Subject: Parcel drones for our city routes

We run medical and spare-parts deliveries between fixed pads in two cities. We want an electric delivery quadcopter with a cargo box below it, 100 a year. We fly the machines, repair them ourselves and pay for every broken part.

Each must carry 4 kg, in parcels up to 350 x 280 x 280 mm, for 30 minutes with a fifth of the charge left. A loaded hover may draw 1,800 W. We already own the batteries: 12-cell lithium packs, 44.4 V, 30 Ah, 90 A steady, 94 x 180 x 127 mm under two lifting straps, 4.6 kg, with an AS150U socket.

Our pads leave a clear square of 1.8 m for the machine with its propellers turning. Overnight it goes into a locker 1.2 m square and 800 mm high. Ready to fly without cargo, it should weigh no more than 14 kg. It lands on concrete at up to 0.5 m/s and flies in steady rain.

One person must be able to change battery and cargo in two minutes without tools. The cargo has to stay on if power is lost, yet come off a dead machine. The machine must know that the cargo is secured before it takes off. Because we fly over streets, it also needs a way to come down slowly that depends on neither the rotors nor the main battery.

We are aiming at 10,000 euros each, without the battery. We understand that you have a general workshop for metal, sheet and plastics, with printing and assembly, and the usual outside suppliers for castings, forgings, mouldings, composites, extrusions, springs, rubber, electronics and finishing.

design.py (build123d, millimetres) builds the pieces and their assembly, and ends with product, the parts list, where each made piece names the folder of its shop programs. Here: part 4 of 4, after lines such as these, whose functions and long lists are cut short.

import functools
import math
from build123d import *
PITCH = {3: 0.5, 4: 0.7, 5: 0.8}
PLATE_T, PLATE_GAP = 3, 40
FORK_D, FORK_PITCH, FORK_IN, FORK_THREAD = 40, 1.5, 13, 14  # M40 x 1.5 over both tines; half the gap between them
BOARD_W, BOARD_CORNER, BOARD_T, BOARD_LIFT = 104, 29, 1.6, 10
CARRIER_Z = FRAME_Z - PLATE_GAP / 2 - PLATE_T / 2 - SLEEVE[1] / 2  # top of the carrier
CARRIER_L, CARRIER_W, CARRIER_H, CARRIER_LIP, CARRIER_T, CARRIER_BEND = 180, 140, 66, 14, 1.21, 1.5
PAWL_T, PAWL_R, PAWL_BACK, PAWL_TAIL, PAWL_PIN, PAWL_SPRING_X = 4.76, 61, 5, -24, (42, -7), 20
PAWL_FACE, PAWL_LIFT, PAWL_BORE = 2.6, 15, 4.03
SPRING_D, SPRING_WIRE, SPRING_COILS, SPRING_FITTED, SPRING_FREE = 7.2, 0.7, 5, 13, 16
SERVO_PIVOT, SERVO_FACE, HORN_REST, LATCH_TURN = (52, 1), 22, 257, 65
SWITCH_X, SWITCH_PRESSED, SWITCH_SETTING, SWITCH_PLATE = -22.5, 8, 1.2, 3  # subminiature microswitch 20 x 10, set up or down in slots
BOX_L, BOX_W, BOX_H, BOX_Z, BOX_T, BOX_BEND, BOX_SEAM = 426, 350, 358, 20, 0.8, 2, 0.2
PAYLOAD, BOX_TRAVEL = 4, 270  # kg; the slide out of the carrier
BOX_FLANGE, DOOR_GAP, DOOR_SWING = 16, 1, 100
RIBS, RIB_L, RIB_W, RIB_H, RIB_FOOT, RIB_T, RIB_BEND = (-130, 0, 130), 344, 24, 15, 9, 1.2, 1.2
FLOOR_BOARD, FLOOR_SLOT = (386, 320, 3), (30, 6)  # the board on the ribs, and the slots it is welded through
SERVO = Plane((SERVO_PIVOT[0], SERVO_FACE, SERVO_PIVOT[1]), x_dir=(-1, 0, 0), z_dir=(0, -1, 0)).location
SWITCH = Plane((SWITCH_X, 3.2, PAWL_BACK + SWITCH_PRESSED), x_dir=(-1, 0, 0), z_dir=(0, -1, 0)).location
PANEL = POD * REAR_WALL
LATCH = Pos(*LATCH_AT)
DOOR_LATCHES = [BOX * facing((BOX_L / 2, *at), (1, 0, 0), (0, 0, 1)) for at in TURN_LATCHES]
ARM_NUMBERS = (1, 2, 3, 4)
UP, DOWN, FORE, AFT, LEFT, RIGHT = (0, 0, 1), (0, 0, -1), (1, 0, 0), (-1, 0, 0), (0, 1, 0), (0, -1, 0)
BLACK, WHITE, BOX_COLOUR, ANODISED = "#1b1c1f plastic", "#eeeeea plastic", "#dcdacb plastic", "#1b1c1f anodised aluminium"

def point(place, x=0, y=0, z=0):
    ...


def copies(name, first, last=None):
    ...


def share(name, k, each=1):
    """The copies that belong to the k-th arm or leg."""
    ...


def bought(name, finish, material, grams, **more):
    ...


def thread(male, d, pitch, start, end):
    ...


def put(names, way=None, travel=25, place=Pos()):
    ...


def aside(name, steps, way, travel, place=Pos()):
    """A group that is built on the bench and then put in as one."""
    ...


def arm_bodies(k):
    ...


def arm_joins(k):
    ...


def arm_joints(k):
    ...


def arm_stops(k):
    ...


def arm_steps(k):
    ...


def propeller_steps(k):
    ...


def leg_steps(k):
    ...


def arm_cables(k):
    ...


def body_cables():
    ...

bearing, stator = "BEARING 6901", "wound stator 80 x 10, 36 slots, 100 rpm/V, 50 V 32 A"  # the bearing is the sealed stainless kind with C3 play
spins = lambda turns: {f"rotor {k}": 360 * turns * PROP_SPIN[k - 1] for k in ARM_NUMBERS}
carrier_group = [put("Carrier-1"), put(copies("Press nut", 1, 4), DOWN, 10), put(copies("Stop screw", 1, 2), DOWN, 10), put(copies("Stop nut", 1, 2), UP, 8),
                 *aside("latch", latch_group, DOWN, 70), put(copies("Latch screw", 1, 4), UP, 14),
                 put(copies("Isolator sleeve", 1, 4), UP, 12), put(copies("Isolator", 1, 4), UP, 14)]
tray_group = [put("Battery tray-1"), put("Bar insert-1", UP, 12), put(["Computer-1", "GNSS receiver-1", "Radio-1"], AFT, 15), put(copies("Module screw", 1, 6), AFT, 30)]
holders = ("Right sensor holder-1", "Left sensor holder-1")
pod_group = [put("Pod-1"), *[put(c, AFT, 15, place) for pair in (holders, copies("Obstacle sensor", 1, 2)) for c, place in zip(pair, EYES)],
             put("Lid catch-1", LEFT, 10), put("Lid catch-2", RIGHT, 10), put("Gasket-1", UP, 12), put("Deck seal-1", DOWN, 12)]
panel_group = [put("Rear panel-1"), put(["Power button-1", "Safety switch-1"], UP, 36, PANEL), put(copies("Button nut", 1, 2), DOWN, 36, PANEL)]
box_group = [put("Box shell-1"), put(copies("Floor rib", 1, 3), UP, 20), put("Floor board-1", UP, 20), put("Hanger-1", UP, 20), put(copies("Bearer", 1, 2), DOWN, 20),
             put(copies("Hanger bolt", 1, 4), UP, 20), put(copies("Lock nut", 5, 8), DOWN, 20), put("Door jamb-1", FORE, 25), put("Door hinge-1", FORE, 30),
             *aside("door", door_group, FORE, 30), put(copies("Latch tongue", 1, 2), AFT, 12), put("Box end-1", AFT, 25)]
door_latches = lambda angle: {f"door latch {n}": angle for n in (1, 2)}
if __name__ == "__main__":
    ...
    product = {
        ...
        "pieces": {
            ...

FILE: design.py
            "Strut cable bush": bought("cable bush for a 9.5 mm hole, 3 long, nylon", BLACK, "PA6", 0.1),
            "Preload washer": bought("wave spring washer for bearing 625, 15.6 x 12.8 x 0.2, 20 N", "bright steel", "spring steel", 0.098, flexible=True),
            "Circlip": bought("bore circlip DIN 472 24 x 1.2, groove 25.2 x 1.3, stainless", "stainless steel", "stainless spring steel 301", 1.4, flexible=True),
            "Key pin": bought("slotted spring pin ISO 8752 3 x 4, heavy duty, stainless", "stainless steel", "stainless spring steel 301", 0.15),
            "Plate nut": bought("broaching nut M4 for laminate, 6.4 mm hole, knurled shank", "stainless steel", "stainless steel", 1, threads=thread(False, 4, PITCH[4], 2, -1.5)),
            "Frame spacer": bought("aluminium round spacer M3 x 40, threaded, outside 6", "aluminium", "aluminium", 2.4, threads=thread(False, 3, PITCH[3], 0, PLATE_GAP)),
            "Board spacer": bought("aluminium round spacer M3 x 10, threaded, outside 6", "aluminium", "aluminium", 0.6, threads=thread(False, 3, PITCH[3], 0, BOARD_LIFT)),
            "Isolator sleeve": bought("aluminium round spacer M4 x 10, plain, outside 8", "aluminium", "aluminium", 1),
            **dict.fromkeys(("Isolator washer", "Anchor washer"), bought("large or penny washer ISO7093 M4, 12 x 1, zinc steel", "zinc steel", "steel", 0.8)),
            "Retainer": bought("large or penny washer ISO7093 M5, 15 x 1, zinc steel", "zinc steel", "steel", 1.2),
            "Thumb screw": bought("knurled thumb screw M4 x 10, low, head 16 x 3.5", "zinc steel", "steel", 6, threads=thread(True, 4, PITCH[4], 0, -10)),
            "Pawl screw": bought("shoulder screw 4 x 6, M3, stainless", "stainless steel", "stainless steel", 1.8, threads=thread(True, 3, PITCH[3], 0, -7)),

            **{name: {"bought": size} for name, size in {
                "Bearing inner ring": bearing, "Bearing outer ring": bearing, "Collar ring": "ORING 34x2", "Press nut": "CLINCH M4", "Lock nut": "ISO10511 M4",
                "Panel nut": "ISO10511 M3", "Stop nut": "ISO10511 M3", "Stop screw": "ISO7380 M3x6", "Anchor screw": "ISO7380 M4x12", "Terminal screw": "ISO7380 M5x6",
                "Bar insert": "INSERT M4x8", "Pawl insert": "INSERT M3x6", "Pawl pin": "ISO2338 3x10", "Root dowel": "ISO2338 3x8", "Pawl washer": "NYLON M4",
                "Board screw": "ISO7380 M3x6", "Controller screw": "ISO7380 M3x8", "Retainer screw": "ISO7380 M5x10", "Pod screw": "ISO7380 M4x16",
                "Parachute screw": "ISO7380 M4x20", "Isolator screw": "ISO7380 M4x16", "Hanger bolt": "ISO7380 M4x10", "Motor screw": "ISO10642 M4x12",
                "Tray screw": "ISO10642 M3x20", "Switch screw": "ISO4762 M2x12", "Switch nut": "ISO10511 M2", "Module screw": "TAPPING 2.9x9.5", "Latch screw": "TAPPING 2.9x9.5"}.items()},
            **{name: {"bought": size, "finish": "blackened steel", "material": "stainless steel"} for name, size in {
                "Spacer screw": "ISO7380 M3x8", "Frame screw": "ISO7380 M4x8", "Clamp screw": "ISO4762 M3x14", "Prop screw": "ISO4762 M3x20",
                "Tee bolt": "ISO4762 M4x20", "Cowl screw": "TAPPING 2.2x6.5", "Panel screw": "ISO7380 M3x8"}.items()},
        },
        "bodies": {
            "frame": ["Lower plate-1"],
            **{name: parts for k in ARM_NUMBERS for name, parts in arm_bodies(k).items()},
            "servo horn": ["Servo horn-1"], "pawl": ["Pawl-1", "Pawl pin-1"], "plunger": ["Switch plunger-1"],
            "box": ["Box shell-1", "Box end-1", *copies("Floor rib", 1, 3), "Floor board-1", "Hanger-1", "Door hinge-1", "Door jamb-1", *copies("Bearer", 1, 2), *copies("Hanger bolt", 1, 4),
                    *copies("Lock nut", 5, 8)],
            "door": ["Box door-1", "Door liner-1", *copies("Door latch", 1, 2), *copies("Latch nut", 1, 2)],
            **{f"wing {n}": [f"Latch wing-{n}", f"Latch tongue-{n}"] for n in (1, 2)},
        },
        # Screws in metal threads without a nylon nut are set with threadlocker, and flux rings and bearing outer rings also have retaining compound; no join says so
        "joins": [
            *[join for k in ARM_NUMBERS for join in arm_joins(k)],
            *[[c, "Upper plate-1", "press"] for c in copies("Plate nut", 1, 4)], *[[c, "Carrier-1", "press"] for c in copies("Press nut", 1, 4)],
            *[[c, "Power board-1", "solder"] for c in copies("Main terminal", 1, 2)], ["Main plug-1", "Battery-1", "press"],
            ["Grommet-1", "Lower plate-1", "snap"],
            *[[f"{a}-{k}", f"{b}-{k}", "clamp"] for k in (1, 2) for a, b in (("Strut", "Leg bracket"), ("Strut", "Tee"), ("Skid", "Tee"))],
            *[[c, f"Skid-{k}", "glue"] for k in (1, 2) for c in share("Foot", k, 2)], *[[f"Strut cable bush-{k}", f"Strut-{k}", "glue"] for k in (1, 2)],
            *[[c, "Pod-1", "glue"] for c in ("Gasket-1", "Deck seal-1", *copies("Lid catch", 1, 2), *holders, *copies("Controller pad", 1, 4))],
            *[[c, holder, "glue"] for c, holder in zip(copies("Obstacle sensor", 1, 2), holders)], ["Camera-1", "Tee-1", "glue"], ["Rangefinder-1", "Tee-2", "glue"],
            *[[c, "Flight controller-1", "glue"] for c in copies("Controller pad", 1, 4)],
            *[["Lid-1", c, "snap"] for c in copies("Lid catch", 1, 2)], ["Parachute cap-1", "Parachute-1", "snap"],
            *[[c, "Battery tray-1", "glue"] for c in copies("Battery pad", 1, 10)], ["Battery pad-11", "Battery bar-1", "glue"],
            ["Bar insert-1", "Battery tray-1", "press"], ["Pawl insert-1", "Latch bracket-1", "press"], ["Pawl pin-1", "Pawl-1", "press"],
            ["Box end-1", "Box shell-1", "weld"], ["Door hinge-1", "Box shell-1", "weld"], ["Door hinge-1", "Box door-1", "weld"],
            *[[c, "Box shell-1", "weld"] for c in ("Door jamb-1", *copies("Floor rib", 1, 3))], ["Door liner-1", "Box door-1", "weld"],
            *[["Floor board-1", c, "weld"] for c in copies("Floor rib", 1, 3)],
        ],
        "joints": [
            *[joint for k in ARM_NUMBERS for joint in arm_joints(k)],
            {"name": "cargo latch", "type": "hinge", "on": "frame", "moves": "servo horn", "at": point(LATCH * SERVO), "axis": LEFT, "range": [0, LATCH_TURN]},
            {"name": "pawl", "type": "hinge", "on": "frame", "moves": "pawl", "at": point(LATCH), "axis": RIGHT, "range": [0, PAWL_LIFT]},
            {"name": "latch switch", "type": "slide", "on": "frame", "moves": "plunger", "at": point(LATCH * SWITCH, -2.5, SWITCH_PRESSED, 3.2), "axis": DOWN, "range": [0, 0.8]},
            {"name": "box", "type": "slide", "on": "frame", "moves": "box", "at": [0, 0, CARRIER_Z - CARRIER_H], "axis": AFT, "range": [0, BOX_TRAVEL], "comes_out": True,
             "after": {"cargo latch": LATCH_TURN}, "holds_by": ["Pawl-1", "Hanger-1"]},
            {"name": "door", "type": "hinge", "on": "box", "moves": "door", "at": [BOX_L / 2, BOX_W / 2 - 2, BOX_Z + BOX_H / 2], "axis": UP, "range": [0, DOOR_SWING],
             "flexes": "Door hinge-1", "after": door_latches(90), "holds_by": ["Latch tongue-1", "Door jamb-1"]},
            *[{"name": f"door latch {n}", "type": "hinge", "on": "door", "moves": f"wing {n}", "at": point(place), "axis": way, "range": [0, 90],
               "holds_by": [f"Door latch-{n}", f"Latch wing-{n}"]} for n, place, way in zip((1, 2), DOOR_LATCHES, (AFT, FORE))],
        ],
        "stops": [
            *[stop for k in ARM_NUMBERS for stop in arm_stops(k)],
            {"joint": "pawl", "at": 0, "between": ["Pawl-1", "Latch bracket-1"]},
            {"joint": "box", "at": 0, "between": ["Hanger-1", "Carrier-1"]},
            {"joint": "door", "at": 0, "between": ["Box door-1", "Door jamb-1"]},
        ],
        # A collar turns and slides on its knuckle, led by the root's thread
        "couples": [{"follows": f"collar {k}.slide", "drive": f"collar {k}.turn", "ratio": FORK_PITCH / 360, "between": [f"Arm root-{k}", f"Collar-{k}"]} for k in ARM_NUMBERS],
        "followers": [{"joint": "pawl", "between": ["Pawl pin-1", "Servo horn-1"], "toward": -1}, {"joint": "latch switch", "between": ["Switch plunger-1", "Pawl-1"], "toward": 1}],
        "springs": [{"copy": "Spring-1", "from": ["frame", point(LATCH, PAWL_SPRING_X, 0, PAWL_BACK + SPRING_FITTED)], "to": ["pawl", point(LATCH, PAWL_SPRING_X, 0, PAWL_BACK)]}],
        # Direct drive at 0.095 N m/A and 100 rpm/V: 17 A rated, 30 A peak. At 17.0 kg each rotor hovers with 42 N at 2,740 rpm and 1.4 N m,
        # and gives 72 N at 3,600 rpm and 2.4 N m. The latch asks 0.2 N m of its servo
        # Each motor's rotor is balanced to G6.3 before its propeller goes on
        "drives": [
            *[{"joint": f"rotor {k}", "by": [f"Stator core-{k}", f"Magnet ring-{k}"], "rated": 1.6, "peak": 2.8, "speed": 21600} for k in ARM_NUMBERS],
            {"joint": "cargo latch", "by": ["Servo-1", "Servo horn-1"], "rated": 0.33, "peak": 1, "speed": 330},
        ],
        "tools": [{"on": "Box shell-1", "at": [0, 0, BOX_Z + BOX_T + RIB_H + FLOOR_BOARD[2]], "payload_kg": PAYLOAD}],
        "carries": [{"on": ["Floor board-1"], "newtons": 10 * PAYLOAD}],
        "balances": True,
        # Electrics
        #   44.4 V main rail (50.4 V full), 41 A in hover, 97 A peak: battery > anti-spark AS150U > 8 AWG pair > ring lugs on M5 terminals > power board's planes, with a surge clamp.
        #   Motor rails 1 to 4, 10 A in hover, 24 A peak each: a MOSFET on the power board > XT60 > 14 AWG pair > 60 A speed controller > three phase leads > winding.
        #     The arm's signal lead brings its throttle and takes back current and speed, and carries no supply. The controller senses the rotor by its back voltage,
        #     brakes it, and feeds the lamp. As on other multirotors these rails have no fuses, whose opening would drop the craft; each controller limits its own current.
        #   The safety switch feeds the four MOSFETs' gates from a zener of their own, through a ramp that limits the inrush: open, it cuts all motor power and leaves the avionics running.
        #   12 V, 2 A: converter on a 4 A fused branch ahead of the MOSFETs, started by the power button > computer (1 A), and the second 5 V converter.
        #   5 V, 2 A: converter on that branch > flight controller by the harness (with GNSS receiver and radio 1.5 A), and nothing else.
        #   Second 5 V, 2 A, short-proof > latch servo (1.4 A stalled), and the flight controller's backup input.
        #   The latch switch (two leads) and the battery's voltage divider report to the flight controller through the harness.
        #   Obstacle sensors, camera and rangefinder each have a four-core lead to the computer, which has a link to the flight controller.
        #   Each antenna has a coax to its receiver. The parachute has its own cell, and a trigger pair from the flight controller.
        #   The arms' plugs pass one by one through tube, knuckle and root. A lead of several cores is drawn as one cable
        "cables": [*[lead for k in ARM_NUMBERS for lead in arm_cables(k)], *body_cables()],
        # The box slides in with the pawl lifted
        "order": [
            put("Lower plate-1"), put("Grommet-1", UP, 8), put(copies("Frame spacer", 1, 8), UP, 10), put(copies("Spacer screw", 1, 8), DOWN, 12),
            put(copies("Board spacer", 1, 4), UP, 10), put(copies("Spacer screw", 13, 16), DOWN, 12),
            *aside("board", [put("Power board-1"), put([*copies("Arm socket", 1, 4), *copies("Main terminal", 1, 2)], UP, 10)], UP, 35), put(copies("Board screw", 1, 4), UP, 10),
            put(copies("Main lug", 1, 2), UP, 10), put(copies("Terminal screw", 1, 2), UP, 10),
            put(copies("Anchor spacer", 1, 2), UP, 10), put(copies("Anchor washer", 1, 2), DOWN, 10), put(copies("Anchor screw", 1, 2), DOWN, 16),
            *aside("carrier", carrier_group, DOWN, 15), put(copies("Isolator", 5, 8), UP, 10), put(copies("Isolator washer", 1, 4), UP, 10),
            put(copies("Isolator screw", 1, 4), UP, 20), put(copies("Leg bracket", 1, 2), UP, 10), put(copies("Frame screw", 17, 24), DOWN, 12),
            *[step for k in ARM_NUMBERS for step in arm_steps(k)], put([*copies("End wall", 1, 2), *copies("Side wall", 1, 4)], UP, 50),
            *aside("upper plate", [put("Upper plate-1"), put(copies("Plate nut", 1, 4), DOWN, 8)], UP, 30),
            put([*copies("Frame screw", 25, 48), *copies("Spacer screw", 9, 12)], UP, 12), *leg_steps(1), *leg_steps(2),
            *aside("pod", pod_group, UP, 20), put(copies("Pod screw", 1, 2), UP, 25), put(copies("Anchor eye", 1, 2), UP, 25), *aside("rear panel", panel_group, UP, 40, PANEL),
            put(copies("Panel screw", 1, 4), UP, 14, PANEL), put(copies("Panel nut", 1, 4), DOWN, 10, PANEL), put(copies("Controller pad", 1, 4), UP, 170), put("Flight controller-1", UP, 170),
            *aside("tray", tray_group, UP, 170), put(copies("Tray screw", 1, 4), UP, 30), put("Parachute-1", UP, 170), put(copies("Parachute screw", 1, 2), UP, 30),
            *[put(f"Battery pad-{i}", UP, 160) for i in range(10, 0, -1)], put("Battery-1", UP, 170), put("Main plug-1", AFT, 15),
            {"group": "battery bar", "steps": [put("Battery bar-1"), put("Battery pad-11", DOWN, 10)]}, {"put": ["@battery bar"], "path": [[-10, 0, 0], [0, 0, 40]]},
            put("Thumb screw-1", UP, 20),
            put("Parachute cap-1", UP, 12), put("Lid-1", UP, 40), *[step for k in ARM_NUMBERS for step in propeller_steps(k)], *aside("box", box_group, AFT, BOX_TRAVEL),
        ],
        "show": [
            {"move": spins(5), "seconds": 2.5, "steady": True},
            # The servo only unlocks: the ground crew slides the box out and in, and works its door
            {"move": {"cargo latch": LATCH_TURN}, "seconds": 0.4}, {"move": {"box": 0.55 * BOX_TRAVEL}, "seconds": 1},
            {"move": {"box": 0}, "seconds": 0.8}, {"move": {"cargo latch": 0, **door_latches(90)}, "seconds": 0.4},
            {"move": {"door": 80}, "seconds": 0.8}, {"move": {"door": 0}, "seconds": 0.6}, {"move": door_latches(0), "seconds": 0.3},
            {"move": spins(10), "seconds": 2, "steady": True},
        ],
        "spec": {"grams": 13000, "volts": 44.4, "watts": 1800},
    }
